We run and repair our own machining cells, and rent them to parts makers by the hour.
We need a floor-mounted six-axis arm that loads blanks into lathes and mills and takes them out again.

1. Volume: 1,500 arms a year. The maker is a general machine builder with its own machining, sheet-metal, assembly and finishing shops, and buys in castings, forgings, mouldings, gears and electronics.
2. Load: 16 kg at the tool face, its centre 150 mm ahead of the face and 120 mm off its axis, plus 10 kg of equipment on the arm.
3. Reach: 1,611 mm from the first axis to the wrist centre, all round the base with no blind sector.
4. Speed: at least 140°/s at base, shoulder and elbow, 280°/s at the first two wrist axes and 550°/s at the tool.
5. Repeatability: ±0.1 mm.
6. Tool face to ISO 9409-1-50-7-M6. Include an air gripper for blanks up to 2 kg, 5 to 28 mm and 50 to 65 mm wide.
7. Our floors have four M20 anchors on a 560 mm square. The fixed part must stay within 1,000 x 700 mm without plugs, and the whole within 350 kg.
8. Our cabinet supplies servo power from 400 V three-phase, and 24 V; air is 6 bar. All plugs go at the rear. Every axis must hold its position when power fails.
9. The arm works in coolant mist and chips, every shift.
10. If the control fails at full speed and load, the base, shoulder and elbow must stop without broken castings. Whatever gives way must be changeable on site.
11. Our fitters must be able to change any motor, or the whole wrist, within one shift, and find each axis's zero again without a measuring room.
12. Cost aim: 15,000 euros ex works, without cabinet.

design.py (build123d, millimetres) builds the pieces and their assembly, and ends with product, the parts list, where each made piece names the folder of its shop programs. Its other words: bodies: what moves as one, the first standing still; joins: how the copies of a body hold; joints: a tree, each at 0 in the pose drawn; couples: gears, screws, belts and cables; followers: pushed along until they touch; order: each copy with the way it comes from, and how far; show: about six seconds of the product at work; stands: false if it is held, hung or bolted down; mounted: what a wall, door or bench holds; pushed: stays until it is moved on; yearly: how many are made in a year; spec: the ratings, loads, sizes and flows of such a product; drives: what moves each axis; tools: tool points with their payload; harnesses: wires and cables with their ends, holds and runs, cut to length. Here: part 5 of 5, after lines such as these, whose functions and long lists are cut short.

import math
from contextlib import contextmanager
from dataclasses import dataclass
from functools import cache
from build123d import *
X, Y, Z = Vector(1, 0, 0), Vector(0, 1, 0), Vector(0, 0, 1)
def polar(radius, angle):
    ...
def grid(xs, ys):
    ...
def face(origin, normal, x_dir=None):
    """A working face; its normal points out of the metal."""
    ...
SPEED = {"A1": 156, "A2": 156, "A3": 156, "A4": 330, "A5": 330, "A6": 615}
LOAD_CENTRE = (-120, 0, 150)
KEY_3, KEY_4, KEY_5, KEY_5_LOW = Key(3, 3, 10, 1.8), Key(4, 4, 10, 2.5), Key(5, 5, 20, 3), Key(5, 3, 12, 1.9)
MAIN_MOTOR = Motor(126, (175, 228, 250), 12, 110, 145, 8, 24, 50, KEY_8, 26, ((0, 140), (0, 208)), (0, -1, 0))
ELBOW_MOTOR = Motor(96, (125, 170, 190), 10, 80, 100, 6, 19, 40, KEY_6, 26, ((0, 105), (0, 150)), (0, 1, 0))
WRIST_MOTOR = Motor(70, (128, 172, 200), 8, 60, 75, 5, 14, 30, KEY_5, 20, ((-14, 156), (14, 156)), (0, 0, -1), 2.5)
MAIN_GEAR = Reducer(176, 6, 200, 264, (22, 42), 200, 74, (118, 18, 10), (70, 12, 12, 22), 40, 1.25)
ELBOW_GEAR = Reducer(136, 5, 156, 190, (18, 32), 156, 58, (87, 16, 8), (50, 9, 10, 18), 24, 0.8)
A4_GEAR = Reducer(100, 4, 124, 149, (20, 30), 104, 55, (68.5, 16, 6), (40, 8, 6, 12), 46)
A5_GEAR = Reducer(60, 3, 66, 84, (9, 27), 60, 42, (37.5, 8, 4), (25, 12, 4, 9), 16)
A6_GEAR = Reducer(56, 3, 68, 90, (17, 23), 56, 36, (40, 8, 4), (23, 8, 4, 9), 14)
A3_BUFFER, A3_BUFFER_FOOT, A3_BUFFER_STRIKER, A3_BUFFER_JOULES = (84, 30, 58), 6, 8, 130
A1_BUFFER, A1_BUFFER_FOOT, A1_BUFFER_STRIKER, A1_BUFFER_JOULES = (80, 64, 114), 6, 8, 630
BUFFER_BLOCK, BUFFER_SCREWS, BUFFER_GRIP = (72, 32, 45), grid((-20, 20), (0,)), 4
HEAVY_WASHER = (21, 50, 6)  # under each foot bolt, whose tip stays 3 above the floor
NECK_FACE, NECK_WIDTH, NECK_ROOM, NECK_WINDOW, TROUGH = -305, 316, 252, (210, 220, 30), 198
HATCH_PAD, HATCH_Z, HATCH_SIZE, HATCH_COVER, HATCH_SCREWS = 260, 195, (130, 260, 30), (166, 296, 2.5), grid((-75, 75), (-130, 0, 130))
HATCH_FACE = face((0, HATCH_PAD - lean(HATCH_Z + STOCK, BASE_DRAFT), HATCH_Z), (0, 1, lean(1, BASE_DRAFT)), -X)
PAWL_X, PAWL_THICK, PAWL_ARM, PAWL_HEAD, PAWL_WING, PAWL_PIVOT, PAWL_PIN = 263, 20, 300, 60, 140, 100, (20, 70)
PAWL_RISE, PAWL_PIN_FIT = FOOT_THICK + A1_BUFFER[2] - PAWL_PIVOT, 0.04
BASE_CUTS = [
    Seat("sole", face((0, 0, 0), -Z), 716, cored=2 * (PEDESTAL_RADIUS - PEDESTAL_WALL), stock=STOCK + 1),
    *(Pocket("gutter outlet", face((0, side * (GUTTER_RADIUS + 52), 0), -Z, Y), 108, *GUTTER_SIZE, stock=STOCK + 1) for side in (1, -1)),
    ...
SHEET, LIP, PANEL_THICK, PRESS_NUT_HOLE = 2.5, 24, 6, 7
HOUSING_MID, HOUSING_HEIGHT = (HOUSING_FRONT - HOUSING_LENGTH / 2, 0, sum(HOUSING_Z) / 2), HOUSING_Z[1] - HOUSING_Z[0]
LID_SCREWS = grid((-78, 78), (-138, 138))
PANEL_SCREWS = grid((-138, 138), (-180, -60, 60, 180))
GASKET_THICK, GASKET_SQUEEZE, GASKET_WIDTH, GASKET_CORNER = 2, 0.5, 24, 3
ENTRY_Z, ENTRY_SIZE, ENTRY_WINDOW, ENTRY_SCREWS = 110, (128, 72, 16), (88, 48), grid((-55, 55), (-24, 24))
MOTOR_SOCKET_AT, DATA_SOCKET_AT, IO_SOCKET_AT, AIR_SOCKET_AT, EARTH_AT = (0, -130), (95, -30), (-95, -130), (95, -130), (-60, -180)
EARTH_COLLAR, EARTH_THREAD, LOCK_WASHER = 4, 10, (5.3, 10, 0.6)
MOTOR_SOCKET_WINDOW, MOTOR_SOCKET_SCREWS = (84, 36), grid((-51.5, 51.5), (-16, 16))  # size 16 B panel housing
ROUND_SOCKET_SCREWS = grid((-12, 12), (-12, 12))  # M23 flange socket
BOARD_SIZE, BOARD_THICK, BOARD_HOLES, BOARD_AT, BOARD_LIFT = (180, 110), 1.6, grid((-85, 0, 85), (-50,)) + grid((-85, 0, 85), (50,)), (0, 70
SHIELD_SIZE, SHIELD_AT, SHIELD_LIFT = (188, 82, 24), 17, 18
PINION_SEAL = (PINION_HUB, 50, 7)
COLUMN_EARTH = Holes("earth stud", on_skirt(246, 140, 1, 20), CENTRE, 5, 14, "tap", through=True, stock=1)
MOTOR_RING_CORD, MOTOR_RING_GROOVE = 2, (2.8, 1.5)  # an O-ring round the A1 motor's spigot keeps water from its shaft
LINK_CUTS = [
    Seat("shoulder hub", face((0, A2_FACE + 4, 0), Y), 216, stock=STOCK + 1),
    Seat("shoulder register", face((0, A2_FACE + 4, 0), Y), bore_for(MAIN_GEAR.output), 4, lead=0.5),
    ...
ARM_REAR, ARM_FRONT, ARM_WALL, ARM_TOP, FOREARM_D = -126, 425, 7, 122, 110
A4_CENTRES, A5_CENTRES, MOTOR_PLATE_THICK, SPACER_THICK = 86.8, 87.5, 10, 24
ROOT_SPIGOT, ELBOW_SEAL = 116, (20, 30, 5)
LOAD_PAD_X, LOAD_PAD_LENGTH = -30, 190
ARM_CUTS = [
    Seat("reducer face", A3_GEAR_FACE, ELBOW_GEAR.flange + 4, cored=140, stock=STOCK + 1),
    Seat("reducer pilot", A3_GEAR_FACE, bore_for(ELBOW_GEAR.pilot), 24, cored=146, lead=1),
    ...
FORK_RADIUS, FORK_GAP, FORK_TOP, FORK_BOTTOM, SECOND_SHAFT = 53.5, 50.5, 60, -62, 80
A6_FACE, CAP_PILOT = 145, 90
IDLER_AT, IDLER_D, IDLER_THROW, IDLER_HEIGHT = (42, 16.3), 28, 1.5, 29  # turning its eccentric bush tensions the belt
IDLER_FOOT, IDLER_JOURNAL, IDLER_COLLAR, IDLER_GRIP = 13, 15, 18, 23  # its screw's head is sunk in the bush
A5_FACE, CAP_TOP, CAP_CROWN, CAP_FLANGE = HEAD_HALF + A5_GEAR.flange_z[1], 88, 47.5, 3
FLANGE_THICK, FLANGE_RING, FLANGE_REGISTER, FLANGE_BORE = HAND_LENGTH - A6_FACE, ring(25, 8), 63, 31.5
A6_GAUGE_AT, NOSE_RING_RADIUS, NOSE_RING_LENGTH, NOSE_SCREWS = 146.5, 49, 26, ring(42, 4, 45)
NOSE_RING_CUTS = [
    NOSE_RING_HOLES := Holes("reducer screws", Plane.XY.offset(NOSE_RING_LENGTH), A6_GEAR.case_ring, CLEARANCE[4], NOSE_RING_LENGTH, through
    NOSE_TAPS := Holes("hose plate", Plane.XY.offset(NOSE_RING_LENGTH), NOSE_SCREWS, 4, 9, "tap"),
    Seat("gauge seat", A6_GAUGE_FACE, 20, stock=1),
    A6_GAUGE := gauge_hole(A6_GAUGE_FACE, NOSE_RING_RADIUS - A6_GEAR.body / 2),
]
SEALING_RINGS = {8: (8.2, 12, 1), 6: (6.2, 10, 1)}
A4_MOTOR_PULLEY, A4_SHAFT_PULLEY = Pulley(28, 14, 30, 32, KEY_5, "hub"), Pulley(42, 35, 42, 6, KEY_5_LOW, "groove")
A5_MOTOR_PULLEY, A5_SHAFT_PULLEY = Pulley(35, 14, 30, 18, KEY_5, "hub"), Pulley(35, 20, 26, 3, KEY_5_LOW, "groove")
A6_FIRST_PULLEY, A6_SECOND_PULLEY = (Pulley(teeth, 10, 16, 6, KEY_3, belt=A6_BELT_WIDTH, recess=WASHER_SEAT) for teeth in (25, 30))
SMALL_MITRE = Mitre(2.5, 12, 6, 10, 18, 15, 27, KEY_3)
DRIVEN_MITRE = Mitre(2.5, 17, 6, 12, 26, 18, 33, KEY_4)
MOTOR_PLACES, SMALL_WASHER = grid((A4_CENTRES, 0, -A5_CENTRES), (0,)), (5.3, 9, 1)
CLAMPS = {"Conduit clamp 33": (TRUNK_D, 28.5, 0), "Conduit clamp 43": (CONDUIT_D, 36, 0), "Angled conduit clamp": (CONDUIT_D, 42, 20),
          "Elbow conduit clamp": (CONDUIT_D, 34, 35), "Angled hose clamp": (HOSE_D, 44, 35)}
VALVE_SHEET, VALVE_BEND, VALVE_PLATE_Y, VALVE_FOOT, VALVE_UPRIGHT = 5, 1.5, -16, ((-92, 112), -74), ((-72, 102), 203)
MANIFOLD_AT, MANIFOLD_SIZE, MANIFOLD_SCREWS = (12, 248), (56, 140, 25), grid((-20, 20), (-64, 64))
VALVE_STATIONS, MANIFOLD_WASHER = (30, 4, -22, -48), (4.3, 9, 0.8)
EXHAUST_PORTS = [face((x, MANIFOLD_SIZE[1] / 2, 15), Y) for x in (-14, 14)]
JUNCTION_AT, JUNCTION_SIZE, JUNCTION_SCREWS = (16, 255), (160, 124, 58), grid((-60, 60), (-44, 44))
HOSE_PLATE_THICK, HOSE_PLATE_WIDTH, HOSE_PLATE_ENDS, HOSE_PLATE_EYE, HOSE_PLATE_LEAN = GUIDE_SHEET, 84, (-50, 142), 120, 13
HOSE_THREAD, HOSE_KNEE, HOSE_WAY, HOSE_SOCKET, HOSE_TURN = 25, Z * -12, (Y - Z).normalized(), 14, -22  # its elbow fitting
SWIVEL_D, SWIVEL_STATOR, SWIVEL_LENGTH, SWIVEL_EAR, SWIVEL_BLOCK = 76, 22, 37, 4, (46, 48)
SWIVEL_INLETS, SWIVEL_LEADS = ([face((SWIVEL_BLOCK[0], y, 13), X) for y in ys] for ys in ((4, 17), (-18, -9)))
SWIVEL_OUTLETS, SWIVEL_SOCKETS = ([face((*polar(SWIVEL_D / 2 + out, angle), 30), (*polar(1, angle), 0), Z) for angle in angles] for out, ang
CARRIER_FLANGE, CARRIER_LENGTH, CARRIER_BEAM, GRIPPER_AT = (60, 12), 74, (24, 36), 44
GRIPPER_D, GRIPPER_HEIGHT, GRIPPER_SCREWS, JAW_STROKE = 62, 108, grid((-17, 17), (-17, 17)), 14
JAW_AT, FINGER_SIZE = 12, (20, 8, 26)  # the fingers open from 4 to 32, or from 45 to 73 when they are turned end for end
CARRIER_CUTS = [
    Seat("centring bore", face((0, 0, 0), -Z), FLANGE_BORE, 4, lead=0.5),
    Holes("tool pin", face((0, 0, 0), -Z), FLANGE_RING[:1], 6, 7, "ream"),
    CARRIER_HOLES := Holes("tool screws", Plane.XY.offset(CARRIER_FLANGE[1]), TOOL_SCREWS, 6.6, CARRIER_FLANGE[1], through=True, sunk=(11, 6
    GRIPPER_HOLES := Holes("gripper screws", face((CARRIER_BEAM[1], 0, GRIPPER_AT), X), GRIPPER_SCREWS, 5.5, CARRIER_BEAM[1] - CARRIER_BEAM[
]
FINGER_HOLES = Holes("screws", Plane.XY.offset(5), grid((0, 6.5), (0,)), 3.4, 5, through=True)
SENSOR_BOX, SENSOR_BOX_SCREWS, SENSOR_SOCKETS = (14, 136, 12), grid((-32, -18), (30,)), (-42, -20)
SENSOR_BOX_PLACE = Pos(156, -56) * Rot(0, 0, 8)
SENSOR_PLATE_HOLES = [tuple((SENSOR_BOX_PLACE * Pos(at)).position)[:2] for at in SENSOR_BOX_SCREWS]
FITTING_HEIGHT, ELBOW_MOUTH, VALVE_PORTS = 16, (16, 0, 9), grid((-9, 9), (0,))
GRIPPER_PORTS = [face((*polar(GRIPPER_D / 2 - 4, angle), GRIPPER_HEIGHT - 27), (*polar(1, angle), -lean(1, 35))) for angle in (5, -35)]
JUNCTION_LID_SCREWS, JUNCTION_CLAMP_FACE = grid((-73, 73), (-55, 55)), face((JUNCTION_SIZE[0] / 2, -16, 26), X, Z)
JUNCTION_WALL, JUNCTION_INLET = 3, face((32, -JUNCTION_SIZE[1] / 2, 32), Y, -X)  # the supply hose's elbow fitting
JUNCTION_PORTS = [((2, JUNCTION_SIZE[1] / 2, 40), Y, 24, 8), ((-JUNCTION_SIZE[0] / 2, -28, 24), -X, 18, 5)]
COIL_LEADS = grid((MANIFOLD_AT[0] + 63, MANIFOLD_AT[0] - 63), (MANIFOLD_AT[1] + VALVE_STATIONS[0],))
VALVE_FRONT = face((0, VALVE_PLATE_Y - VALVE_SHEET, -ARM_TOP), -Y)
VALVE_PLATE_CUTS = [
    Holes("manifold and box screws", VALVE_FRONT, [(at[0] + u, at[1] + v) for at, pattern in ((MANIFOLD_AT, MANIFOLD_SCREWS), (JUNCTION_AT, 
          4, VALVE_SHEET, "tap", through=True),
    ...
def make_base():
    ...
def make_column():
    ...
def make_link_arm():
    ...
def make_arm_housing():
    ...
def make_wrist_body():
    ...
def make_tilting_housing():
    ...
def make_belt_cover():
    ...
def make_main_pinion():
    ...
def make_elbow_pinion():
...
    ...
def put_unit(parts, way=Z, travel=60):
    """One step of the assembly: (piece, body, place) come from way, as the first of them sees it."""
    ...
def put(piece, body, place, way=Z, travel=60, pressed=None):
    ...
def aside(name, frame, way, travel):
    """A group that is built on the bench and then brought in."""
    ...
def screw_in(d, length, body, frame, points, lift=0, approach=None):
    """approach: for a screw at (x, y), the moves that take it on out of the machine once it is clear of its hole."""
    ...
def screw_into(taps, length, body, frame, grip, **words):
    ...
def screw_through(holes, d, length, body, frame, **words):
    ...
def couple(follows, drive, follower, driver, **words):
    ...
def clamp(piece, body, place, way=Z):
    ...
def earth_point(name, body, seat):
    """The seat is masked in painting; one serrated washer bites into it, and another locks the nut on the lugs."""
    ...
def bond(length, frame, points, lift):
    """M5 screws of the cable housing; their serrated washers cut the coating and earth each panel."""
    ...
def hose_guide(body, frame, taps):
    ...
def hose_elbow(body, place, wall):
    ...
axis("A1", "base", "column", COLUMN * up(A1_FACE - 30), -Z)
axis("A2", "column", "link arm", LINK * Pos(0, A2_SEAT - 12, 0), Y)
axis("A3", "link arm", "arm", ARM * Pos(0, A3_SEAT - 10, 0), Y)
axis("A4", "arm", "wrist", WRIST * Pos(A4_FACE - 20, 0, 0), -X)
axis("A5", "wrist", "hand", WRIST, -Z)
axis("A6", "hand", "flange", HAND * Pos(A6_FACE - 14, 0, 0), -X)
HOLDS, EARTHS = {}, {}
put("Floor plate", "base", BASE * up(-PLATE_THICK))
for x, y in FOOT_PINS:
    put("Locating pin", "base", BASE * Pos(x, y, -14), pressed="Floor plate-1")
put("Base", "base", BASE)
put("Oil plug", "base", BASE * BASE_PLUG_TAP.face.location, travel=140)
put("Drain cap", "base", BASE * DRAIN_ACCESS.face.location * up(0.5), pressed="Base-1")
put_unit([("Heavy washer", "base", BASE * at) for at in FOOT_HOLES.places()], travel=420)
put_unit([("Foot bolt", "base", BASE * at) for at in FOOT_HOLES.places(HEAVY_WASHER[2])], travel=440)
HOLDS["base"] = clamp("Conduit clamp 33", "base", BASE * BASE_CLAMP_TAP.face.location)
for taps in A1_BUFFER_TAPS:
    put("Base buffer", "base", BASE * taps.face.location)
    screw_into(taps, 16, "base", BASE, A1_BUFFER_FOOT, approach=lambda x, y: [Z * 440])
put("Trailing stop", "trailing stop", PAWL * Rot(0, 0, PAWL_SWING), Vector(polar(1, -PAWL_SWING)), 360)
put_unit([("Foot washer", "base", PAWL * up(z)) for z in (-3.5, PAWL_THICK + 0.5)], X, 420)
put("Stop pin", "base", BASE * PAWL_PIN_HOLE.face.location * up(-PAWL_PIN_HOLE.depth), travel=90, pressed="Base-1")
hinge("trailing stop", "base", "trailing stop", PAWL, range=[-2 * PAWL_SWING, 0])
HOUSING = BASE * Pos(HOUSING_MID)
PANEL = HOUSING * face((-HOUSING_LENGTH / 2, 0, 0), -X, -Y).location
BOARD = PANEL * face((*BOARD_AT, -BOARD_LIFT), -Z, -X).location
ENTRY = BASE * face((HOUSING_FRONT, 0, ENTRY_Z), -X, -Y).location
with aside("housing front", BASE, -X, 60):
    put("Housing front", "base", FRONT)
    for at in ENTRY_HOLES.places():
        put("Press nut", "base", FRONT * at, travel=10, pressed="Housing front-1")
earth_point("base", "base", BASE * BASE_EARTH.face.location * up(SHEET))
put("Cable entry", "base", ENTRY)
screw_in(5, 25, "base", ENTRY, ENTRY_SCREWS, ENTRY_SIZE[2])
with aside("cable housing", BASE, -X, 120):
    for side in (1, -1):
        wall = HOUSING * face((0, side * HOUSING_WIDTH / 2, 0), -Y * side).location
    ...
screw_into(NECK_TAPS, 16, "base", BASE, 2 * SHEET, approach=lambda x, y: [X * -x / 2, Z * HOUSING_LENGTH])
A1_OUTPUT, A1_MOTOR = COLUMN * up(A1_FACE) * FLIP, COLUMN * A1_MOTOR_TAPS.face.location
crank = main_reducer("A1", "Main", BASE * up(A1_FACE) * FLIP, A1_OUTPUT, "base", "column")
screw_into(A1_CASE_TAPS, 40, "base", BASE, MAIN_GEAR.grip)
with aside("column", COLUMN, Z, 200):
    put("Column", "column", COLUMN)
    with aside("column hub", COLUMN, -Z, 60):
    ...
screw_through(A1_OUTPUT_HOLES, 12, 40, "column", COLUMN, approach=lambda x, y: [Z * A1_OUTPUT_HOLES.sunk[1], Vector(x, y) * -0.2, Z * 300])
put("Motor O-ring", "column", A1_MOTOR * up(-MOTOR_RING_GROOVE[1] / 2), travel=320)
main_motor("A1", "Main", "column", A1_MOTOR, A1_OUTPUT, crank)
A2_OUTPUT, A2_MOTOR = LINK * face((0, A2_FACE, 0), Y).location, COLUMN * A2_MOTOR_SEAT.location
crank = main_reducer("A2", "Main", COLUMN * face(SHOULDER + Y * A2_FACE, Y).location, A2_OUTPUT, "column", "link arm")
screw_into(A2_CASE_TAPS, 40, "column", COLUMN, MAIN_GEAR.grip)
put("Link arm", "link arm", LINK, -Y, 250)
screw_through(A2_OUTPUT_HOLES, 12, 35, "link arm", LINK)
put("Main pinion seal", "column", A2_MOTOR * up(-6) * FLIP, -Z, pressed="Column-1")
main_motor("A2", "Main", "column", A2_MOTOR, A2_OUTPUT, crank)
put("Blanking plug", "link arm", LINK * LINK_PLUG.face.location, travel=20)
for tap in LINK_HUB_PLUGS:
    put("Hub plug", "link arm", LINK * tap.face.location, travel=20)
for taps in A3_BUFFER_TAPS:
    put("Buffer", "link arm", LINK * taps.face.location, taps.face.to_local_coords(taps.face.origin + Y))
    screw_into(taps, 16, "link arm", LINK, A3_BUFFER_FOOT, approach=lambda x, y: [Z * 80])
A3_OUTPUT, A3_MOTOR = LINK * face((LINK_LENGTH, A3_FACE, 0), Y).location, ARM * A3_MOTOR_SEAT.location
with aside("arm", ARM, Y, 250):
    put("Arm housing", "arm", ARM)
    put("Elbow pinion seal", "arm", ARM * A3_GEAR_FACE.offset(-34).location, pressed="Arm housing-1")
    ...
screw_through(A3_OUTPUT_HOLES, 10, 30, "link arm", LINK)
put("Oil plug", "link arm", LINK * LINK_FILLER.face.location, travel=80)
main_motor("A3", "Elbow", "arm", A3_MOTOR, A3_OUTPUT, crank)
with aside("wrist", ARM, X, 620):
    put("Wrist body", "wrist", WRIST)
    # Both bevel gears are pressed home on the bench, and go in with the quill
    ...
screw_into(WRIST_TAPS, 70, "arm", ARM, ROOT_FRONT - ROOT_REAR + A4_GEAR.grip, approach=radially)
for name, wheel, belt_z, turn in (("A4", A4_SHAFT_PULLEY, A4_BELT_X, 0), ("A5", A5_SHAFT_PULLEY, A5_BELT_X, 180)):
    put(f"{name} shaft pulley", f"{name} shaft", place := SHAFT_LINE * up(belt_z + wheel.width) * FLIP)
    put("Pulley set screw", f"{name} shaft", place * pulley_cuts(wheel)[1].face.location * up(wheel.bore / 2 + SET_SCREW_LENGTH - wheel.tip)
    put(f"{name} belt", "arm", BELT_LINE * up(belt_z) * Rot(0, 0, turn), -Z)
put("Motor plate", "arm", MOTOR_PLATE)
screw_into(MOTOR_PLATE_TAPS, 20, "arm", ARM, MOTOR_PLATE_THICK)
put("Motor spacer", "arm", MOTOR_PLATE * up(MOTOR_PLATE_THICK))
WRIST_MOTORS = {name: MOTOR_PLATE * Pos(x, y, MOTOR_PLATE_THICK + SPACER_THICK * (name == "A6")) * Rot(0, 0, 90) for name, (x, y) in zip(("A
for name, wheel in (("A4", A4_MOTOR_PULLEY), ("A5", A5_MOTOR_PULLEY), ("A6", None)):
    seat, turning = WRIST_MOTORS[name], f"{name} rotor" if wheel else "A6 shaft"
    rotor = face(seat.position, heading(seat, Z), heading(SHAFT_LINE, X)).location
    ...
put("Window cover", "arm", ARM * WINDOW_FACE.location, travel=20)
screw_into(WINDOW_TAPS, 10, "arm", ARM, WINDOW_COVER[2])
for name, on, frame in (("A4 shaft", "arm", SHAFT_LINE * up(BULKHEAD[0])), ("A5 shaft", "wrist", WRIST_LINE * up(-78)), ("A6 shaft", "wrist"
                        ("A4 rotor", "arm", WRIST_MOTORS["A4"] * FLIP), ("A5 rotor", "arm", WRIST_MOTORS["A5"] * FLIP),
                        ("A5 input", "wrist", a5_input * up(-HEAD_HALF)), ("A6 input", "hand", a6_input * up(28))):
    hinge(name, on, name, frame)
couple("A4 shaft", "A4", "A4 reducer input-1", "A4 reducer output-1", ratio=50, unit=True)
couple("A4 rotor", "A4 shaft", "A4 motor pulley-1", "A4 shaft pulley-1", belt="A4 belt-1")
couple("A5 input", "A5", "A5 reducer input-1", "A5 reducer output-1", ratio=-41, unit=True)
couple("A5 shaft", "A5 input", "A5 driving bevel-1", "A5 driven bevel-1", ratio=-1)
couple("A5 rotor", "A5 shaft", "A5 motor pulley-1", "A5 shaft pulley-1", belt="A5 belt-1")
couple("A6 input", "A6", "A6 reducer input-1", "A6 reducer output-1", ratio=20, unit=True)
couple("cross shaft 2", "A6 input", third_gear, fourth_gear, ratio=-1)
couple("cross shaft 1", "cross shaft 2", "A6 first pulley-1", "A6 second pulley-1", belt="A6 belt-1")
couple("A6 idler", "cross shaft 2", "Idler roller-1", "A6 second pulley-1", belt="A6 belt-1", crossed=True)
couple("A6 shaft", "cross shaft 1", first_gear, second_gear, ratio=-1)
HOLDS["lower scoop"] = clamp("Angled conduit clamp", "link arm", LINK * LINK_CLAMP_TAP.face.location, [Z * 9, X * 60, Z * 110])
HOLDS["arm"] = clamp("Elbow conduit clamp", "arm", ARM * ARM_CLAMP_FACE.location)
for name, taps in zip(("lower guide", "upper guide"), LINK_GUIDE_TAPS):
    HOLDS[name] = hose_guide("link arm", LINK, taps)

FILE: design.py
for body, frame, tap in (("column", COLUMN, COLUMN_EARTH), ("link arm", LINK, LINK_EARTH), ("arm", ARM, ARM_EARTH)):
    earth_point(body, body, frame * tap.face.location)

VALVE_PLATE = ARM * up(ARM_TOP)
MANIFOLD = VALVE_PLATE * VALVE_FRONT.location * Pos(MANIFOLD_AT)
VALVE = MANIFOLD * Pos(0, VALVE_STATIONS[0], MANIFOLD_SIZE[2])
SUPPLY_PORT = MANIFOLD * face((0, MANIFOLD_SIZE[1] / 2, 15), Y).location
JUNCTION = ARM * face((JUNCTION_AT[0], VALVE_PLATE_Y, JUNCTION_AT[1]), Y, -X).location
put("Valve plate", "arm", VALVE_PLATE)
screw_into(VALVE_PLATE_TAPS, 12, "arm", ARM, VALVE_SHEET)
TOOL_HOLDS = {"valve guide": hose_guide("arm", VALVE_PLATE, VALVE_GUIDE_TAPS), "forearm guide": hose_guide("arm", ARM, ARM_GUIDE_TAPS)}
with aside("junction box", JUNCTION, Z, 60):
    put("Junction box", "arm", JUNCTION)
    HOLDS["box inlet"] = hose_elbow("arm", JUNCTION * JUNCTION_INLET.location, JUNCTION_WALL)
screw_in(4, 8, "arm", JUNCTION, JUNCTION_SCREWS, JUNCTION_WALL)
HOLDS["box"] = clamp("Angled hose clamp", "arm", JUNCTION * JUNCTION_CLAMP_FACE.location)
for at in COIL_LEADS:
    put("Grommet", "arm", VALVE_PLATE * VALVE_FRONT.location * Pos(at), pressed="Valve plate-1")
put_unit([("Valve manifold", "arm", MANIFOLD), ("Valve", "arm", VALVE), ("Solenoid", "arm", VALVE), ("Solenoid", "arm", VALVE * Rot(0, 0, 180)),
          *(("Blanking plate", "arm", MANIFOLD * Pos(0, y, MANIFOLD_SIZE[2])) for y in VALVE_STATIONS[1:])], travel=90)
put_unit([("Manifold washer", "arm", MANIFOLD * Pos(x, y, MANIFOLD_SIZE[2])) for x, y in MANIFOLD_SCREWS])
screw_in(4, 30, "arm", MANIFOLD, MANIFOLD_SCREWS, MANIFOLD_SIZE[2] + MANIFOLD_WASHER[2])
put("Supply fitting", "arm", SUPPLY_PORT)
put_unit([("Silencer", "arm", MANIFOLD * port.location) for port in EXHAUST_PORTS])
put_unit([("Elbow fitting", "arm", VALVE * Pos(x, y, 30) * Rot(0, 0, 228)) for x, y in VALVE_PORTS])

HOSE_PLATE = nose_ring * up(NOSE_RING_LENGTH) * Rot(0, 0, -HOSE_PLATE_LEAN)
TOOL_EYE = HOSE_PLATE * Pos(HOSE_PLATE_EYE, 0)
STATOR = nose_ring * up(NOSE_RING_LENGTH + HOSE_PLATE_THICK)
SENSORS = HOSE_PLATE * SENSOR_BOX_PLACE * up(HOSE_PLATE_THICK)
CARRIER = TOOL * up(SWIVEL_LENGTH)
GRIPPER = CARRIER * face((CARRIER_BEAM[0], 0, GRIPPER_AT), -X).location
JAWS = [GRIPPER, GRIPPER * Rot(0, 0, 180)]
with aside("hose plate", HOSE_PLATE, Z, 60):
    put("Hose plate", "hand", HOSE_PLATE)
    TOOL_HOLDS["eye"] = hose_elbow("hand", TOOL_EYE * Rot(0, 0, HOSE_TURN), HOSE_PLATE_THICK)
    put("Sensor box", "hand", SENSORS)
    screw_in(4, 10, "hand", HOSE_PLATE * FLIP, [(x, -y) for x, y in SENSOR_PLATE_HOLES])
put_unit([("Feed-through rotor", "flange", TOOL), ("Feed-through stator", "hand", STATOR)])
screw_into(NOSE_TAPS, 16, "hand", nose_ring, HOSE_PLATE_THICK + SWIVEL_EAR)
put("Tool pin", "flange", CARRIER * Pos(*FLANGE_RING[0], -12))
put("Centring ring", "flange", CARRIER)
put("Gripper carrier", "flange", CARRIER)
screw_through(CARRIER_HOLES, 6, 50, "flange", CARRIER)
put_unit([("Gripper cylinder", "flange", GRIPPER), ("Gripper guide", "flange", GRIPPER), *(("Gripper jaw", f"jaw {k}", at) for k, at in enumerate(JAWS, 1))])
screw_through(GRIPPER_HOLES, 5, 16, "flange", CARRIER)
AIR_FITTINGS = {}
for name, body, frame, ports in (("gripper", "flange", GRIPPER, GRIPPER_PORTS), ("inlet", "hand", STATOR, SWIVEL_INLETS), ("outlet", "flange", TOOL, SWIVEL_OUTLETS)):
    for k, port in enumerate(ports, 1):
        AIR_FITTINGS[f"{name} {k}"] = put("Air fitting", body, frame * port.location, travel=20), frame * port.location
for k, at in enumerate(JAWS, 1):
    put("Finger", f"jaw {k}", finger := at * Pos(JAW_AT, 0, GRIPPER_HEIGHT + 4))
    screw_through(FINGER_HOLES, 3, 10, f"jaw {k}", finger)
    JOINTS.append({"name": f"jaw {k}", "type": "slide", "on": "flange", "moves": f"jaw {k}", "at": point(at, JAW_AT, 0, GRIPPER_HEIGHT - 9), "axis": heading(at, X), "range": [0, JAW_STROKE]})
couple("jaw 2", "jaw 1", "Gripper jaw-2", "Gripper jaw-1", ratio=1, unit=True)

# The harnesses are laid now, the loop of A1 through the open hatch. The socket panel is wired while it is off, and the covers close over them
with aside("socket panel", PANEL, Z, 120):
    put("Socket panel", "base", PANEL)
    put("Motor socket", "base", PANEL * Pos(*MOTOR_SOCKET_AT, PANEL_THICK))
    screw_in(4, 10, "base", PANEL * Pos(*MOTOR_SOCKET_AT, PANEL_THICK), MOTOR_SOCKET_SCREWS, 4)
    for at in (DATA_SOCKET_AT, IO_SOCKET_AT):
        put("Round socket", "base", PANEL * Pos(*at, PANEL_THICK))
        screw_in(3, 8, "base", PANEL * Pos(*at, PANEL_THICK), ROUND_SOCKET_SCREWS, 3)
    put("Air union", "base", PANEL * Pos(*AIR_SOCKET_AT, PANEL_THICK))
    put("Union nut", "base", PANEL * Pos(*AIR_SOCKET_AT) * FLIP)
    earth_point("panel", "base", PANEL * Pos(*EARTH_AT) * FLIP)
    put_unit([(f"Spacer M3x{BOARD_LIFT}", "base", BOARD * Pos(x, y, -BOARD_LIFT)) for x, y in BOARD_HOLES])
    put("Resolver board", "base", BOARD)
    screw_in(3, 6, "base", BOARD, BOARD_HOLES[:3], BOARD_THICK)
    put_unit([(f"Spacer M3x{SHIELD_LIFT}", "base", BOARD * Pos(x, y, BOARD_THICK)) for x, y in BOARD_HOLES[3:]])
    put("Board shield", "base", BOARD * face((0, SHIELD_AT, BOARD_THICK + SHIELD_LIFT + 1), -Z, -X).location, -Z)
    screw_in(3, 6, "base", BOARD, BOARD_HOLES[3:], BOARD_THICK + SHIELD_LIFT + 1)
bond(14, PANEL, PANEL_SCREWS, PANEL_THICK)
put("Hatch cover", "base", BASE * HATCH_FACE.location)
screw_into(HATCH_TAPS, 10, "base", BASE, HATCH_COVER[2])
put("Junction lid", "arm", JUNCTION * up(JUNCTION_SIZE[2]))
screw_in(4, 10, "arm", JUNCTION, JUNCTION_LID_SCREWS, JUNCTION_SIZE[2] + 3)
LID_SEAT = HOUSING_HEIGHT / 2 + GASKET_THICK - GASKET_SQUEEZE
put("Lid gasket", "base", HOUSING * up((HOUSING_HEIGHT - GASKET_SQUEEZE) / 2), [Z * 5, X * -360])
put("Housing lid", "base", BASE * up(HOUSING_MID[2] + LID_SEAT), [Z * 5, X * -360])
bond(12, HOUSING, LID_SCREWS, LID_SEAT + SHEET)


# ---------------------------------------------------------------- wiring
# The controller stands in a cabinet of its own, with the servo amplifiers, the brake outputs and the stop circuit that cuts both.
#   Motor socket:   400 V three-phase to each motor (7.5 A for A1 and A2, 3.4 A for A3, 1.8 A for A4 to A6), 24 V 1 A to each brake, earth
#   Round socket 1: 24 V 0.5 A and RS-485 for the resolver board, which reads the six resolvers and winding sensors
#   Round socket 2: 24 V 0.3 A, both valve coils and both jaw sensors, by way of the junction box
#   Air union:      6 bar to the valve, and from there two tubes to the gripper, by way of the feed-through


def end(on, by, frame, at, out, row=None, **words):
    return {"on": on, "by": by, "at": point(frame, at), "out": heading(frame, out), **({"row": heading(frame, row)} if row else {}), **words}


def hold(frame, at, along, **words):
    return {"at": point(frame, at), "along": heading(frame, along), **words}


def run(start, length, finish, frame=None, points=(), **words):
    return {"via": [start, length, *(point(frame, at) for at in points), finish], **words}

def cable(kind, start, finish, cores, start_pins=range(1, 10), finish_pins=range(1, 10), **words):
    """cores: (net, colour, amps), in the order of the pins."""
    return {"kind": kind, "from": start, "to": finish, "cores": [[net, str(a), str(b), *rest] for (net, *rest), a, b in zip(cores, start_pins, finish_pins)], **words}


def tube(d, start, finish):
    return {"kind": "orange PU hose", "d": d, "from": start, "to": finish}


def round_a1(radius, z, angles):
    return [(*polar(radius, angle), z) for angle in angles]


# axis: motor size, copy, place, conductor in mm2, amps
SERVOS = {"A1": ("Main", 1, A1_MOTOR, 1.5, 7.5), "A2": ("Main", 2, A2_MOTOR, 1.5, 7.5), "A3": ("Elbow", 1, A3_MOTOR, 0.75, 3.4),
          **{name: ("Wrist", k, WRIST_MOTORS[name], 0.5, 1.8) for k, name in enumerate(("A4", "A5", "A6"), 1)}}
# U, V, W, the leading PE, the brake and the screen of a 5+PE servo plug, whose shell clamps the screen and is bonded to PE; +, 0 V and signal of an M8 plug
POWER_PINS, SENSOR_PINS = (1, 2, 6, 3, 4, 5, 3), (1, 3, 4)
# The motor socket's 40 contacts, and the terminals of its frame, which is its leading PE contact
MOTOR_SOCKET_PINS = {**{str(k): at for k, at in enumerate(grid(range(-27, 28, 6), range(-9, 10, 6)), 1)},
                     **{f"PE{k}": at for k, at in enumerate(grid(range(-28, 29, 8), (-14.5, 14.5)), 1)}}
MOTOR_ENDS, MOTOR_CABLES = {}, []
for n, (name, (size, k, place, section, amps)) in enumerate(SERVOS.items(), 1):
    motor = MOTORS[size]
    for socket, use in enumerate(("power", "resolver")):
        part = "stator" if motor.sockets[socket][1] < motor.ends[0] else "brake"
        plug = f"{'M17' if size == 'Wrist' else 'M23'} {9 if socket else 6}"
        MOTOR_ENDS[f"{name} {use}"] = end(f"{size} motor {part}-{k}", plug, place, motor.socket(socket), motor.mouth, keyed=f"coding ring {name}")
    MOTOR_ENDS[f"J{n}"] = {"board": "Resolver board-1", "ref": f"J{n}", "keyed": f"marked {name}, cut to length", "fitted_in_place": True}
    u, v, w, *brake = range(6 * n - 5, 6 * n)
    MOTOR_CABLES += [
        cable(f"6x{section} screened robot cable 600 V", "motor socket", f"{name} power", [
            (f"U{n}", "brown", amps), (f"V{n}", "black", amps), (f"W{n}", "grey", amps), ("PE", "green-yellow", 0), (f"BRAKE{n}", "red", 1), (f"BRAKE{n}_0V", "blue", 1),
            ("PE", "screen", 0)], (u, v, w, f"PE{2 * n - 1}", *brake, f"PE{2 * n}"), POWER_PINS),
        cable("8x0.14 screened robot cable, twisted pairs", f"J{n}", f"{name} resolver", [
            (f"EXC{n}_P", "white", 0.05), (f"EXC{n}_N", "brown", 0.05), (f"SIN{n}_P", "green", 0.01), (f"SIN{n}_N", "yellow", 0.01),
            (f"COS{n}_P", "grey", 0.01), (f"COS{n}_N", "pink", 0.01), (f"TEMP{n}", "red", 0.01), ("GND", "blue", 0.01), ("SCREEN", "screen", 0)]),
    ]
SENSOR_CORES = [("+24V_IO", "brown", 0.1), ("JAW_OPEN", "white", 0.02), ("JAW_SHUT", "black", 0.02), ("0V_IO", "blue", 0.1)]
COIL_CORES = [("COIL_OPEN", "grey", 0.1), ("COIL_OPEN_0V", "pink", 0.1), ("COIL_SHUT", "red", 0.1), ("COIL_SHUT_0V", "violet", 0.1)]
BOX_HOLDS = [hold(JUNCTION, Vector(place) + way * 8, way, by="Junction box-1") for place, way, *_ in JUNCTION_PORTS]
THICK, THIN = "conduit 32", "conduit 19"
LAST_FITTED = "Finger-2"


def air_ends(kind):
    return {name: end(copy, "fitting", place, (0, 0, FITTING_HEIGHT), Z) for name, (copy, place) in AIR_FITTINGS.items() if name.startswith(kind)}


def sensor_lead(name, k, source, plug, length, frame=None, points=()):
    """The moulded lead that carries the signal of jaw sensor k to an M8 plug."""
    return {"name": name, "after": LAST_FITTED, "ends": {"source": source, "plug": plug}, "runs": [run("plug", length, "source", frame, points)],
            "cables": [cable("3x0.14 grey cable", "source", "plug", [SENSOR_CORES[0], SENSOR_CORES[3], SENSOR_CORES[k]], finish_pins=SENSOR_PINS)]}


HARNESSES = [
    {"name": "Robot cable set", "after": LAST_FITTED,
     "ends": {**MOTOR_ENDS,
              "motor socket": end("Motor socket-1", "ferrule", PANEL, (*MOTOR_SOCKET_AT, -12), -Z, X,
                                  pins={pin: point(PANEL, MOTOR_SOCKET_AT[0] + x, MOTOR_SOCKET_AT[1] + y, -12) for pin, (x, y) in MOTOR_SOCKET_PINS.items()}),
              **{f"{name} earth": end(post, "ring M5", place, (0, 0, EARTH_COLLAR), X, Z) for name, (post, place) in EARTHS.items()},
              "io socket": end("Round socket-2", "solder", PANEL, (*IO_SOCKET_AT, -10), -Z, X, pitch=2),
              "air union": end("Air union-1", "fitting", PANEL, (*AIR_SOCKET_AT, PANEL_THICK - 16), -Z),
              "terminals": end("Junction box-1", "ferrule", JUNCTION, (0, -14, 30), Y, X, pitch=2.4),
              "manifold": end("Supply fitting-1", "fitting", SUPPLY_PORT, (0, 0, FITTING_HEIGHT), Z)},
     "holds": {**HOLDS, "air gland": BOX_HOLDS[0],
               "housing fan": hold(ENTRY, (0, 0, ENTRY_SIZE[2] + 25), -Z), "entry": hold(ENTRY, (0, 0, ENTRY_SIZE[2] / 2), -Z, by="Cable entry-1")},
     "runs": [
         *(run(name, length, "housing fan") for name, length in (("motor socket", 170), ("io socket", 205), ("air union", 205))),
         *(run(f"J{n}", length, "housing fan") for n, length in enumerate((255, 245, 240, 240, 240, 245), 1)),
         run("panel earth", 90, "motor socket"),
         *(run(start, length, f"{name} earth") for start, length, name in (("housing fan", 215, "base"), ("column fan", 85, "column"), ("lower scoop", 80, "link arm"), ("arm", 120, "arm"))),
         run("housing fan", 33, "entry", cover="braid"),
         run("entry", 515, "base", BASE, [(-235, 25, 100), *round_a1(TROUGH, 60, (140, 110, 85))], cover="braid"),
         run("base", 1040, "skirt", BASE, [(*polar(TROUGH + 7, angle), z) for angle, z in ((20, 55), (-20, 55), (-72, 65), (-114, 215), (-72, 360))], cover="braid"),
         run("skirt", 300, "column fan", COLUMN, [(*polar(205, 70), 382), (*polar(208, 92), 414)], cover="braid"),
         run("column fan", 305, "A1 power", COLUMN, [(-195, 130, 510), (-150, 140, 578)]),
         run("column fan", 340, "A1 resolver", COLUMN, [(-190, 140, 530), (-138, 140, 630)]),
         run("column fan", 670, "A2 power", COLUMN, [(-185, 130, 510), (-120, 195, 580), (20, 210, 530), (160, 202, 480)]),
         run("column fan", 605, "A2 resolver", COLUMN, [(-175, 145, 500), (-115, 205, 560), (20, 235, 520), (170, 260, 500)]),
         run("column fan", 375, "column", COLUMN, round_a1(158, 448, (160, 180, 205)), cover="braid"),
         run("column", 590, "lower scoop", COLUMN, [(90, -205, 495), (250, -240, 545), (250, -165, 630)], cover=THICK),
         # The conduit lies free in the link arm, and takes up the elbow's turn over its whole length
         run("lower scoop", 1375, "arm", ARM, [(235, -140, -395), (145, -140, -250), (60, -145, -105), (5, -205, -20), (45, -245, 75), (170, -180, 100),
                                               (200, -110, 55), (240, -25, 50), (165, 65, 75)], cover=THICK),
         run("arm", 375, "A3 power", ARM, [(-150, 140, 10)]),
         run("arm", 375, "A3 resolver", ARM, [(-140, 170, 10)]),
         run("arm", 325, "A4 power"),
         run("arm", 315, "A4 resolver"),
         run("arm", 360, "A6 power"),
         run("arm", 355, "A6 resolver"),
         run("arm", 380, "A5 power", ARM, [(-115, 85, -10)]),
         run("arm", 410, "A5 resolver", ARM, [(-105, 85, -30)]),
         run("column fan", 185, "column hose", cover=THIN),
         run("column hose", 1000, "lower guide", COLUMN, [(-220, -85, 520), (-220, -190, 540), (-160, -280, 515), (-75, -345, 490), (35, -360, 505),
                                                          (125, -325, 565), (175, -295, 655), (200, -265, 760)], cover=THIN),
         run("lower guide", 345, "upper guide", cover=THIN),
         run("upper guide", 810, "box", ARM, [(30, -330, -50), (-30, -395, 20), (-20, -410, 110), (15, -345, 180), (20, -255, 220), (-20, -160, 230), (-65, -75, 230)], cover=THIN),
         # A drip loop behind the box ends in the fitting below it
         run("box", 320, "box inlet", ARM, [(-125, 75, 228), (-85, 128, 190), (-35, 105, 152)], cover=THIN),
         run("box inlet", 200, "terminals", JUNCTION, [(42, 0, 36), (22, 32, 32)]),
         run("box inlet", 170, "air gland"),
         run("air gland", 172, "manifold", ARM, [(14, -5, 395)]),
     ],
     "wires": [["PE", start, f"{name} earth.1", "2.5 mm2 green-yellow"] for start, name in (
         ("motor socket.PE15", "panel"), ("motor socket.PE14", "base"), ("motor socket.PE13", "column"), ("column earth.1", "link arm"), ("link arm earth.1", "arm"))],
     "cables": [*MOTOR_CABLES, cable("8x0.25 robot cable", "io socket", "terminals", SENSOR_CORES + COIL_CORES), tube(8, "air union", "manifold")]},

    {"name": "Board lead", "after": LAST_FITTED,
     "ends": {"data socket": end("Round socket-1", "solder", PANEL, (*DATA_SOCKET_AT, -10), -Z, X, pitch=3), "J7": {"board": "Resolver board-1", "ref": "J7"}},
     "runs": [run("data socket", 230, "J7", cover="twisted")],
     "wires": [[net, f"data socket.{pin}", f"J7.{pin}", f"AWG24 {colour}", amps]
               for pin, (net, colour, amps) in enumerate((("+24V", "red", 0.5), ("GND", "black", 0.5), ("RS485_A", "white", 0.05), ("RS485_B", "brown", 0.05)), 1)]},

    *({"name": f"Coil lead {k + 1}", "after": LAST_FITTED,
       "ends": {"coil": end(f"Solenoid-{k + 1}", "lead", ARM, (x, VALVE_PLATE_Y - VALVE_SHEET - MANIFOLD_SIZE[2] + 22, z), Y, Z, pitch=2),
                "terminals": end("Junction box-1", "ferrule", JUNCTION, (10 * k - 5, -14, 18), Y, Z, pitch=4)},
       "runs": [run("coil", 90, "terminals")],
       "wires": [[net, f"coil.{pin}", f"terminals.{pin}", f"AWG24 {colour}", amps] for pin, (net, colour, amps) in enumerate(COIL_CORES[2 * k : 2 * k + 2], 1)]}
      for k, (x, z) in enumerate(COIL_LEADS)),

    {"name": "Tool hose", "after": LAST_FITTED,
     "ends": {**{f"valve {k}": end(f"Elbow fitting-{k}", "fitting", place, ELBOW_MOUTH, X) for k, place in enumerate(PLACES["Elbow fitting"], 1)}, **air_ends("inlet"),
              "terminals": end("Junction box-1", "ferrule", JUNCTION, (-10, -28, 24), -X, Y, pitch=4),
              "sensor box": end("Sensor box-1", "lead", SENSORS, (0, 34, SENSOR_BOX[2]), Z, Y, pitch=1.2)},
     "holds": {**TOOL_HOLDS, "gland": BOX_HOLDS[1], "valve fork": hold(ARM, (-26, -80, 226), (-0.25, 0.2, -1))},
     "runs": [
         *(run(f"valve {k}", length, "valve fork") for k, length in ((1, 46), (2, 59))),
         run("valve fork", 128, "valve guide", ARM, [(-16, -66, 184)], cover="orange spiral"),
         run("terminals", 76, "gland"),
         run("gland", 236, "valve guide", ARM, [(130, -20, 228), (95, -58, 224), (40, -60, 218), (25, -55, 192)]),
         run("valve guide", 275, "forearm guide", ARM, [(135, -60, 195), (185, -30, 155), (215, -25, 95)], cover=THIN),
         run("forearm guide", 1150, "eye", ARM, [(350, -80, -10), (470, -185, -70), (585, -265, -90), (735, -295, -45), (760, -170, 45), (705, -50, 90)], cover=THIN),
         *(run("eye", length, f"inlet {k}", TOOL_EYE, [(-3, y, 2), (-24, y + 10, 28)]) for k, length, y in ((1, 108, -3), (2, 114, 4))),
         run("eye", 105, "sensor box", TOOL_EYE, [(4, 0, 2), (18, -12, 38)]),
     ],
     "cables": [*(tube(6, f"valve {k}", f"inlet {k}") for k in (1, 2)), cable("4x0.25 white robot cable", "terminals", "sensor box", SENSOR_CORES)]},

    # This loop turns with the gripper, and lets it be taken off its carrier with the tubes on
    {"name": "Gripper tubes", "after": LAST_FITTED,
     "ends": {**air_ends("outlet"), **air_ends("gripper")},
     "holds": {"upper fork": hold(TOOL, (98, -22, 46), (1, 0.1, 1)), "lower fork": hold(TOOL, (-6, 38, 132), (-1, 0, -0.15))},
     "runs": [*(run(f"outlet {k}", length, "upper fork") for k, length in ((1, 54), (2, 60))),
              run("upper fork", 185, "lower fork", TOOL, [(104, -12, 78), (52, 20, 126)], cover="orange spiral"),
              *(run("lower fork", length, f"gripper {k}") for k, length in ((1, 80), (2, 56)))],
     "cables": [tube(6, f"outlet {k}", f"gripper {k}") for k in (1, 2)]},

    *(sensor_lead(f"Jaw sensor {k}", k, end("Gripper cylinder-1", "lead", GRIPPER, (*polar(GRIPPER_D / 2, angle), 24), (*polar(1, angle), -1), Z, pitch=1),
                  end("Feed-through rotor-1", "M8 3", TOOL, socket.origin, socket.z_dir, keyed="marked open and shut"), length, TOOL, points)
      for k, socket, angle, length, points in zip((1, 2), SWIVEL_SOCKETS, (-150, -80), (125, 175), ([], [(92, 16, 60), (55, 8, 112)]))),
    *(sensor_lead(f"Slip ring lead {k}", k, end("Feed-through stator-1", "lead", STATOR, lead.origin, X, Z, pitch=1),
                  end("Sensor box-1", "M8 3", SENSORS, (-SENSOR_BOX[0] / 2 - 5, y, SENSOR_BOX[2] / 2), -X, keyed="marked open and shut"), length)
      for k, lead, y, length in zip((1, 2), SWIVEL_LEADS, SENSOR_SOCKETS, (140, 125))),
]


def copies(name, shape):
    return [place * shape for place in PLACES[name]]


if __name__ == "__main__":
    assembly = Compound(children=[
        *copies("Floor plate", make_floor_plate()),  # Floor plate
        *copies("Locating pin", make_dowel(12, 30)),  # Locating pin
        *copies("Base", make_base()),  # Base
        *copies("Oil plug", make_plug(10, 14)),  # Oil plug
        *copies("Drain cap", make_drain_cap()),  # Drain cap
        *copies("Foot washer", make_ring(21, 37, 3)),  # Foot washer
        *copies("Heavy washer", make_ring(*HEAVY_WASHER)),  # Heavy washer
        *copies("Foot bolt", make_foot_bolt()),  # Foot bolt
        *copies("Conduit clamp 33", make_clamp(*CLAMPS["Conduit clamp 33"])),  # Conduit clamp 33
        *copies("Screw M6x12", make_screw(6, 12)),  # Screw M6x12
        *copies("Base buffer", make_buffer_block(A1_BUFFER, A1_BUFFER_FOOT)),  # Base buffer
        *copies("Buffer block", make_buffer_block(BUFFER_BLOCK, BUFFER_GRIP)),  # Buffer block
        *copies("Screw M6x16", make_screw(6, 16)),  # Screw M6x16
        *copies("Trailing stop", make_trailing_stop()),  # Trailing stop
        *copies("Stop pin", make_dowel(PAWL_PIN[0] + PAWL_PIN_FIT, PAWL_PIN[1])),  # Stop pin
        *copies("Housing front", make_housing_front()),  # Housing front
        *copies("Press nut", make_press_nut()),  # Press nut
        *copies("Lock washer", make_ring(*LOCK_WASHER)),  # Lock washer
        *copies("Earth stud", make_earth_stud()),  # Earth stud
        *copies("Earth nut", make_earth_nut()),  # Earth nut
        *copies("Cable entry", make_cable_entry()),  # Cable entry
        *copies("Screw M5x25", make_screw(5, 25)),  # Screw M5x25
        *copies("Housing side", make_housing_side()),  # Housing side
        *copies("Housing floor", make_housing_floor()),  # Housing floor
        *copies("Screw M5x10", make_screw(5, 10)),  # Screw M5x10
        *copies("Main reducer case", make_reducer_case(MAIN_GEAR)),  # Main reducer case
        *copies("Main reducer output", make_reducer_output(MAIN_GEAR)),  # Main reducer output
        *copies("Main reducer seal", make_lip_seal(*reducer_race(MAIN_GEAR)[3])),  # Main reducer seal
        *copies("Main reducer crank", make_crank_gear(MAIN_GEAR)),  # Main reducer crank
        *copies("O-ring 195", make_o_ring(195)),  # O-ring 195
        *copies("O-ring 80", make_o_ring(80)),  # O-ring 80
        *copies("Screw M10x40", make_screw(10, 40)),  # Screw M10x40
        *copies("Column", make_column()),  # Column
        *copies("Column hub", make_column_hub()),  # Column hub
        *copies("Bore plug", make_dowel(7.08, 7)),  # Bore plug
        *copies("Screw M8x25", make_screw(8, 25)),  # Screw M8x25
        *copies("Main pinion seal", make_lip_seal(*PINION_SEAL)),  # Main pinion seal
        *copies("Stop dog", make_stop_dog()),  # Stop dog
        *copies("Screw M10x25", make_screw(10, 25)),  # Screw M10x25
        *copies("Conduit clamp 43", make_clamp(*CLAMPS["Conduit clamp 43"])),  # Conduit clamp 43
        *copies("Angled hose clamp", make_clamp(*CLAMPS["Angled hose clamp"])),  # Angled hose clamp
        *copies("Gauge cartridge 20", make_gauge_cartridge(20)),  # Gauge cartridge 20
        *copies("Gauge cartridge 48", make_gauge_cartridge(48)),  # Gauge cartridge 48
        *copies("Screw M12x40", make_screw(12, 40)),  # Screw M12x40
        *copies("Motor O-ring", make_o_ring(MAIN_MOTOR.spigot, MOTOR_RING_CORD)),  # Motor O-ring
        *copies("Main motor stator", make_motor_stator(MAIN_MOTOR)),  # Main motor stator
        *copies("Main motor brake", make_motor_brake(MAIN_MOTOR)),  # Main motor brake
        *copies("Main motor resolver", make_motor_resolver(MAIN_MOTOR)),  # Main motor resolver
        *copies("Main motor rotor", make_motor_rotor(MAIN_MOTOR)),  # Main motor rotor
        *copies("Main pinion", make_main_pinion()),  # Main pinion
        *copies("Sealing ring 8", make_ring(*SEALING_RINGS[8])),  # Sealing ring 8
        *copies("Screw M8x45", make_screw(8, 45)),  # Screw M8x45
        *copies("Link arm", make_link_arm()),  # Link arm
        *copies("Screw M12x35", make_screw(12, 35)),  # Screw M12x35
        *copies("Blanking plug", make_plug(12, 34)),  # Blanking plug
        *copies("Hub plug", make_plug(10, 14)),  # Hub plug
        *copies("Arm housing", make_arm_housing()),  # Arm housing
        *copies("Elbow pinion seal", make_lip_seal(*ELBOW_SEAL)),  # Elbow pinion seal
        *copies("Elbow reducer case", make_reducer_case(ELBOW_GEAR)),  # Elbow reducer case
        *copies("Elbow reducer output", make_reducer_output(ELBOW_GEAR)),  # Elbow reducer output
        *copies("Elbow reducer seal", make_lip_seal(*reducer_race(ELBOW_GEAR)[3])),  # Elbow reducer seal
        *copies("Elbow reducer crank", make_crank_gear(ELBOW_GEAR)),  # Elbow reducer crank
        *copies("O-ring 151", make_o_ring(151)),  # O-ring 151
        *copies("O-ring 56", make_o_ring(56)),  # O-ring 56
        *copies("Screw M8x30", make_screw(8, 30)),  # Screw M8x30
        *copies("Buffer", make_buffer_block(A3_BUFFER, A3_BUFFER_FOOT)),  # Buffer
        *copies("Gauge cartridge 112", make_gauge_cartridge(112)),  # Gauge cartridge 112
        *copies("Screw M10x30", make_screw(10, 30)),  # Screw M10x30
        *copies("Elbow motor stator", make_motor_stator(ELBOW_MOTOR)),  # Elbow motor stator
        *copies("Elbow motor brake", make_motor_brake(ELBOW_MOTOR)),  # Elbow motor brake
        *copies("Elbow motor resolver", make_motor_resolver(ELBOW_MOTOR)),  # Elbow motor resolver
        *copies("Elbow motor rotor", make_motor_rotor(ELBOW_MOTOR)),  # Elbow motor rotor
        *copies("Elbow pinion", make_elbow_pinion()),  # Elbow pinion
        *copies("Sealing ring 6", make_ring(*SEALING_RINGS[6])),  # Sealing ring 6
        *copies("Screw M6x110", make_screw(6, 110)),  # Screw M6x110
        *copies("Screw M6x20", make_screw(6, 20)),  # Screw M6x20
        *copies("Wrist body", make_wrist_body()),  # Wrist body
        *copies("Shaft quill", make_shaft_quill()),  # Shaft quill
        *copies("Bearing 6804 outer ring", make_bearing_ring("6804", outer=True)),  # Bearing 6804 outer ring
        *copies("Bearing 6804 inner ring", make_bearing_ring("6804", outer=False)),  # Bearing 6804 inner ring
        *copies("A5 shaft", make_a5_shaft()),  # A5 shaft
        *copies("Quill spacer", make_quill_spacer()),  # Quill spacer
        *copies("Key 5x3", make_key(KEY_5_LOW)),  # Key 5x3
        *copies("A5 driving bevel", make_a5_driving_bevel()),  # A5 driving bevel
        *copies("Shaft bush", make_shaft_bush()),  # Shaft bush
        *copies("A6 shaft", make_a6_shaft()),  # A6 shaft
        *copies("Key 3x3", make_key(KEY_3)),  # Key 3x3
        *copies("A6 bevel gear", make_a6_bevel_gear()),  # A6 bevel gear
        *copies("Quill shim", make_quill_shim()),  # Quill shim
        *copies("Screw M4x12", make_screw(4, 12)),  # Screw M4x12
        *copies("Bearing 608 outer ring", make_bearing_ring("608", outer=True)),  # Bearing 608 outer ring
        *copies("Bearing 608 inner ring", make_bearing_ring("608", outer=False)),  # Bearing 608 inner ring
        *copies("End washer", make_ring(4.3, 12, 1)),  # End washer
        *copies("Screw M4x8", make_screw(4, 8)),  # Screw M4x8
        *copies("Sealing cap", make_dowel(22.2, 4)),  # Sealing cap
        *copies("Wrist root", make_wrist_root()),  # Wrist root
        *copies("A4 reducer case", make_reducer_case(A4_GEAR)),  # A4 reducer case
        *copies("A4 reducer output", make_reducer_output(A4_GEAR)),  # A4 reducer output
        *copies("A4 reducer seal", make_lip_seal(*reducer_race(A4_GEAR)[3])),  # A4 reducer seal
        *copies("A4 reducer input", make_reducer_input(A4_GEAR)),  # A4 reducer input
        *copies("Screw M6x25", make_screw(6, 25)),  # Screw M6x25
        *copies("Wrist collar", make_wrist_collar()),  # Wrist collar
        *copies("Wrist washer", make_ring(*SMALL_WASHER)),  # Wrist washer
        *copies("Screw M5x22", make_screw(5, 22)),  # Screw M5x22
        *copies("Tilting housing", make_tilting_housing()),  # Tilting housing
        *copies("Bearing 6812 outer ring", make_bearing_ring("6812", outer=True)),  # Bearing 6812 outer ring
        *copies("Bearing 6812 inner ring", make_bearing_ring("6812", outer=False)),  # Bearing 6812 inner ring
        *copies("Trunnion", make_trunnion()),  # Trunnion
        *copies("Bearing 6900 outer ring", make_bearing_ring("6900", outer=True)),  # Bearing 6900 outer ring
        *copies("Bearing 6900 inner ring", make_bearing_ring("6900", outer=False)),  # Bearing 6900 inner ring
        *copies("Cross shaft", make_cross_shaft()),  # Cross shaft
        *copies("Cartridge shim", make_cartridge_shim()),  # Cartridge shim
        *copies("Screw M4x20", make_screw(4, 20)),  # Screw M4x20

        *copies("A5 reducer case", make_reducer_case(A5_GEAR)),  # A5 reducer case
        *copies("A5 reducer output", make_reducer_output(A5_GEAR)),  # A5 reducer output
        *copies("A5 reducer seal", make_lip_seal(*reducer_race(A5_GEAR)[3])),  # A5 reducer seal
        *copies("A5 reducer input", make_reducer_input(A5_GEAR, DRIVEN_MITRE, A5_FACE)),  # A5 reducer input
        *copies("A5 driven bevel", make_a5_driven_bevel()),  # A5 driven bevel
        *copies("Screw M4x25", make_screw(4, 25)),  # Screw M4x25
        *copies("Wrist cap", make_wrist_cap()),  # Wrist cap
        *copies("Screw M4x14", make_screw(4, 14)),  # Screw M4x14
        *copies("Screw M3x12", make_screw(3, 12)),  # Screw M3x12
        *copies("Bearing cartridge", make_bearing_cartridge()),  # Bearing cartridge
        *copies("A6 reducer case", make_reducer_case(A6_GEAR)),  # A6 reducer case
        *copies("A6 reducer output", make_reducer_output(A6_GEAR)),  # A6 reducer output
        *copies("A6 reducer seal", make_lip_seal(*reducer_race(A6_GEAR)[3])),  # A6 reducer seal
        *copies("A6 reducer input", make_reducer_input(A6_GEAR, SMALL_MITRE, A6_FACE - SECOND_SHAFT)),  # A6 reducer input
        *copies("Nose ring", make_nose_ring()),  # Nose ring
        *copies("Tool flange", make_tool_flange()),  # Tool flange
        *copies("Screw M4x16", make_screw(4, 16)),  # Screw M4x16
        *copies("Gauge cartridge 16", make_gauge_cartridge(16)),  # Gauge cartridge 16
        *copies("A6 first pulley", make_a6_first_pulley()),  # A6 first pulley
        *copies("A6 second pulley", make_a6_second_pulley()),  # A6 second pulley
        *copies("A6 belt", make_belt(A6_FIRST_PULLEY, A6_SECOND_PULLEY, SECOND_SHAFT, [IDLER_AT])),  # A6 belt
        *copies("Idler bush", make_idler_bush()),  # Idler bush
        *copies("Idler roller", make_ring(IDLER_JOURNAL + 0.1, IDLER_D, A6_FIRST_PULLEY.width)),  # Idler roller
        *copies("Screw M4x30", make_screw(4, 30)),  # Screw M4x30
        *copies("Belt washer", make_belt_washer()),  # Belt washer
        *copies("Screw M4x10", make_screw(4, 10)),  # Screw M4x10
        *copies("Belt cover", make_belt_cover()),  # Belt cover
        *copies("Wrist buffer", make_buffer(20, 3)),  # Wrist buffer
        *copies("Gauge bar", make_gauge_bar()),  # Gauge bar
        *copies("Screw M5x20", make_screw(5, 20)),  # Screw M5x20
        *copies("A4 shaft", make_a4_shaft()),  # A4 shaft
        *copies("Bearing 6807 outer ring", make_bearing_ring("6807", outer=True)),  # Bearing 6807 outer ring
        *copies("Bearing 6807 inner ring", make_bearing_ring("6807", outer=False)),  # Bearing 6807 inner ring
        *copies("Bearing 6704 outer ring", make_bearing_ring("6704", outer=True)),  # Bearing 6704 outer ring
        *copies("Bearing 6704 inner ring", make_bearing_ring("6704", outer=False)),  # Bearing 6704 inner ring
        *copies("Spacer ring", make_ring(20.1, 22, 2)),  # Spacer ring
        *copies("Screw M6x70", make_screw(6, 70)),  # Screw M6x70
        *copies("A4 shaft pulley", make_a4_shaft_pulley()),  # A4 shaft pulley
        *copies("Pulley set screw", make_set_screw(4)),  # Pulley set screw
        *copies("A4 belt", make_belt(A4_SHAFT_PULLEY, A4_MOTOR_PULLEY, A4_CENTRES)),  # A4 belt
        *copies("A5 shaft pulley", make_a5_shaft_pulley()),  # A5 shaft pulley
        *copies("A5 belt", make_belt(A5_SHAFT_PULLEY, A5_MOTOR_PULLEY, A5_CENTRES)),  # A5 belt
        *copies("Motor plate", make_motor_plate()),  # Motor plate
        *copies("Motor spacer", make_motor_spacer()),  # Motor spacer
        *copies("Wrist motor stator", make_motor_stator(WRIST_MOTOR)),  # Wrist motor stator
        *copies("Wrist motor brake", make_motor_brake(WRIST_MOTOR)),  # Wrist motor brake
        *copies("Wrist motor resolver", make_motor_resolver(WRIST_MOTOR)),  # Wrist motor resolver
        *copies("Wrist motor rotor", make_motor_rotor(WRIST_MOTOR)),  # Wrist motor rotor
        *copies("A4 motor pulley", make_a4_motor_pulley()),  # A4 motor pulley
        *copies("Set screw", make_set_screw(5)),  # Set screw
        *copies("Motor washer", make_ring(*SMALL_WASHER)),  # Motor washer
        *copies("Screw M5x16", make_screw(5, 16)),  # Screw M5x16
        *copies("A5 motor pulley", make_a5_motor_pulley()),  # A5 motor pulley
        *copies("Shaft coupling", make_coupling()),  # Shaft coupling
        *copies("Screw M5x40", make_screw(5, 40)),  # Screw M5x40
        *copies("Window cover", make_window_cover()),  # Window cover
        *copies("Angled conduit clamp", make_clamp(*CLAMPS["Angled conduit clamp"])),  # Angled conduit clamp
        *copies("Elbow conduit clamp", make_clamp(*CLAMPS["Elbow conduit clamp"])),  # Elbow conduit clamp
        *copies("Hose guide", make_hose_guide()),  # Hose guide
        *copies("Screw M5x12", make_screw(5, 12)),  # Screw M5x12
        *copies("Hose grommet", make_hose_grommet()),  # Hose grommet
        *copies("Valve plate", make_valve_plate()),  # Valve plate
        *copies("Junction box", make_junction_box()),  # Junction box
        *copies("Grommet", make_grommet()),  # Grommet
        *copies("Valve manifold", make_manifold()),  # Valve manifold
        *copies("Valve", make_valve()),  # Valve
        *copies("Solenoid", make_solenoid()),  # Solenoid
        *copies("Blanking plate", make_blanking_plate()),  # Blanking plate
        *copies("Manifold washer", make_ring(*MANIFOLD_WASHER)),  # Manifold washer
        *copies("Supply fitting", make_fitting(10, 14)),  # Supply fitting
        *copies("Silencer", make_silencer()),  # Silencer
        *copies("Elbow fitting", make_elbow_fitting()),  # Elbow fitting
        *copies("Tool pin", make_dowel(6, 18)),  # Tool pin
        *copies("Centring ring", make_centring_ring()),  # Centring ring
        *copies("Hose plate", make_hose_plate()),  # Hose plate
        *copies("Hose elbow", make_hose_elbow()),  # Hose elbow
        *copies("Hose elbow nut", make_elbow_nut()),  # Hose elbow nut
        *copies("Gripper carrier", make_gripper_carrier()),  # Gripper carrier
        *copies("Screw M6x50", make_screw(6, 50)),  # Screw M6x50
        *copies("Feed-through stator", make_swivel_stator()),  # Feed-through stator
        *copies("Feed-through rotor", make_swivel_rotor()),  # Feed-through rotor
        *copies("Gripper cylinder", make_gripper_cylinder()),  # Gripper cylinder
        *copies("Gripper guide", make_gripper_guide()),  # Gripper guide
        *copies("Gripper jaw", make_gripper_jaw()),  # Gripper jaw
        *copies("Air fitting", make_fitting(5, 10)),  # Air fitting
        *copies("Finger", make_finger()),  # Finger
        *copies("Screw M3x10", make_screw(3, 10)),  # Screw M3x10
        *copies("Sensor box", make_sensor_box()),  # Sensor box
        *copies("Socket panel", make_socket_panel()),  # Socket panel
        *copies("Motor socket", make_motor_socket()),  # Motor socket
        *copies("Round socket", make_round_socket()),  # Round socket
        *copies("Screw M3x8", make_screw(3, 8)),  # Screw M3x8
        *copies("Air union", make_bulkhead_union()),  # Air union
        *copies("Union nut", make_union_nut()),  # Union nut
        *copies("Spacer M3x10", make_spacer(10)),  # Spacer M3x10
        *copies("Resolver board", make_resolver_board()),  # Resolver board
        *copies("Screw M3x6", make_screw(3, 6)),  # Screw M3x6
        *copies("Spacer M3x18", make_spacer(18)),  # Spacer M3x18
        *copies("Board shield", make_board_shield()),  # Board shield
        *copies("Screw M5x14", make_screw(5, 14)),  # Screw M5x14
        *copies("Hatch cover", make_hatch_cover()),  # Hatch cover
        *copies("Junction lid", make_junction_lid()),  # Junction lid
        *copies("Lid gasket", make_lid_gasket()),  # Lid gasket
        *copies("Housing lid", make_housing_lid()),  # Housing lid
    ])

product = {
    "name": "Six-axis machine-tending arm, 16 kg",
    "yearly": 1500,
    "pieces": PIECES,
    "bodies": BODIES,
    "joins": JOINS,
    "joints": JOINTS,
    "couples": COUPLES,
    "followers": [{"joint": "trailing stop", "between": ["Trailing stop-1", "Stop dog-1"], "pushed": True}],
    "order": ORDER,
    "harnesses": HARNESSES,
    # Ratios 124.4, 125.4, 125.4, 75, 41 and 24; each rating is the lesser of the reducer's and what its motor gives through it.
    "drives": [
        *({"joint": name, "by": [f"{size} motor stator-{k}", f"{size} motor rotor-{k}"], "rated": rated, "peak": peak, "speed": SPEED[name], "brake": True,
           **({"with": "A4"} if name in ("A5", "A6") else {})}
          for name, size, k, rated, peak in (("A1", "Main", 1, 1100, 2200), ("A2", "Main", 2, 1100, 2200), ("A3", "Elbow", 1, 410, 900),
                                             ("A4", "Wrist", 1, 99, 200), ("A5", "Wrist", 2, 64, 130), ("A6", "Wrist", 3, 38, 70))),
        {"joint": "jaw 1", "by": ["Gripper guide-1", "Gripper jaw-1"], "rated": 400, "peak": 400, "speed": 60},
    ],
    # The rated load's centre lies 150 ahead of the flange and 120 off its axis
    "tools": [{"on": "Tool flange-1", "at": point(TOOL, LOAD_CENTRE), "payload_kg": 16}],
    "show": [
        {"move": {"A1": 50, "A2": 30, "A3": -25, "A4": -85, "A5": 55, "A6": 75, "jaw 1": JAW_STROKE}, "seconds": 1.5},
        {"move": {"A2": 42, "A3": -20, "A5": 40}, "seconds": 0.6},
        {"move": {"jaw 1": 1}, "seconds": 0.3},
        {"move": {"A1": -15, "A2": 10, "A3": -8, "A5": 55}, "seconds": 1.2},
        {"move": {"A2": 55, "A3": -62, "A5": 64}, "seconds": 0.9},
        {"move": {"jaw 1": JAW_STROKE}, "seconds": 0.3},
        {"move": {"A1": 0, "A2": 0, "A3": 0, "A4": 0, "A5": 0, "A6": 0, "jaw 1": 0}, "seconds": 1.4},
    ],
    "stands": False,
    "mounted": ["Floor plate-1"],
    # 235 kg of robot, 60 kg of floor plate, 5 kg of valve box and tool
    "spec": {"grams": 300000, "volts": 400, "watts": 8800, "mates": [["Tool flange-1", "PCD 50"]],
             "loads": [{"on": "Tool flange-1", "newtons": 157, "way": [0, 0, -1], "at": point(TOOL, LOAD_CENTRE)},
                       {"on": "Arm housing-1", "newtons": 98, "way": [0, 0, -1], "at": point(ARM, LOAD_PAD_X, 0, ARM_TOP)}]},
}
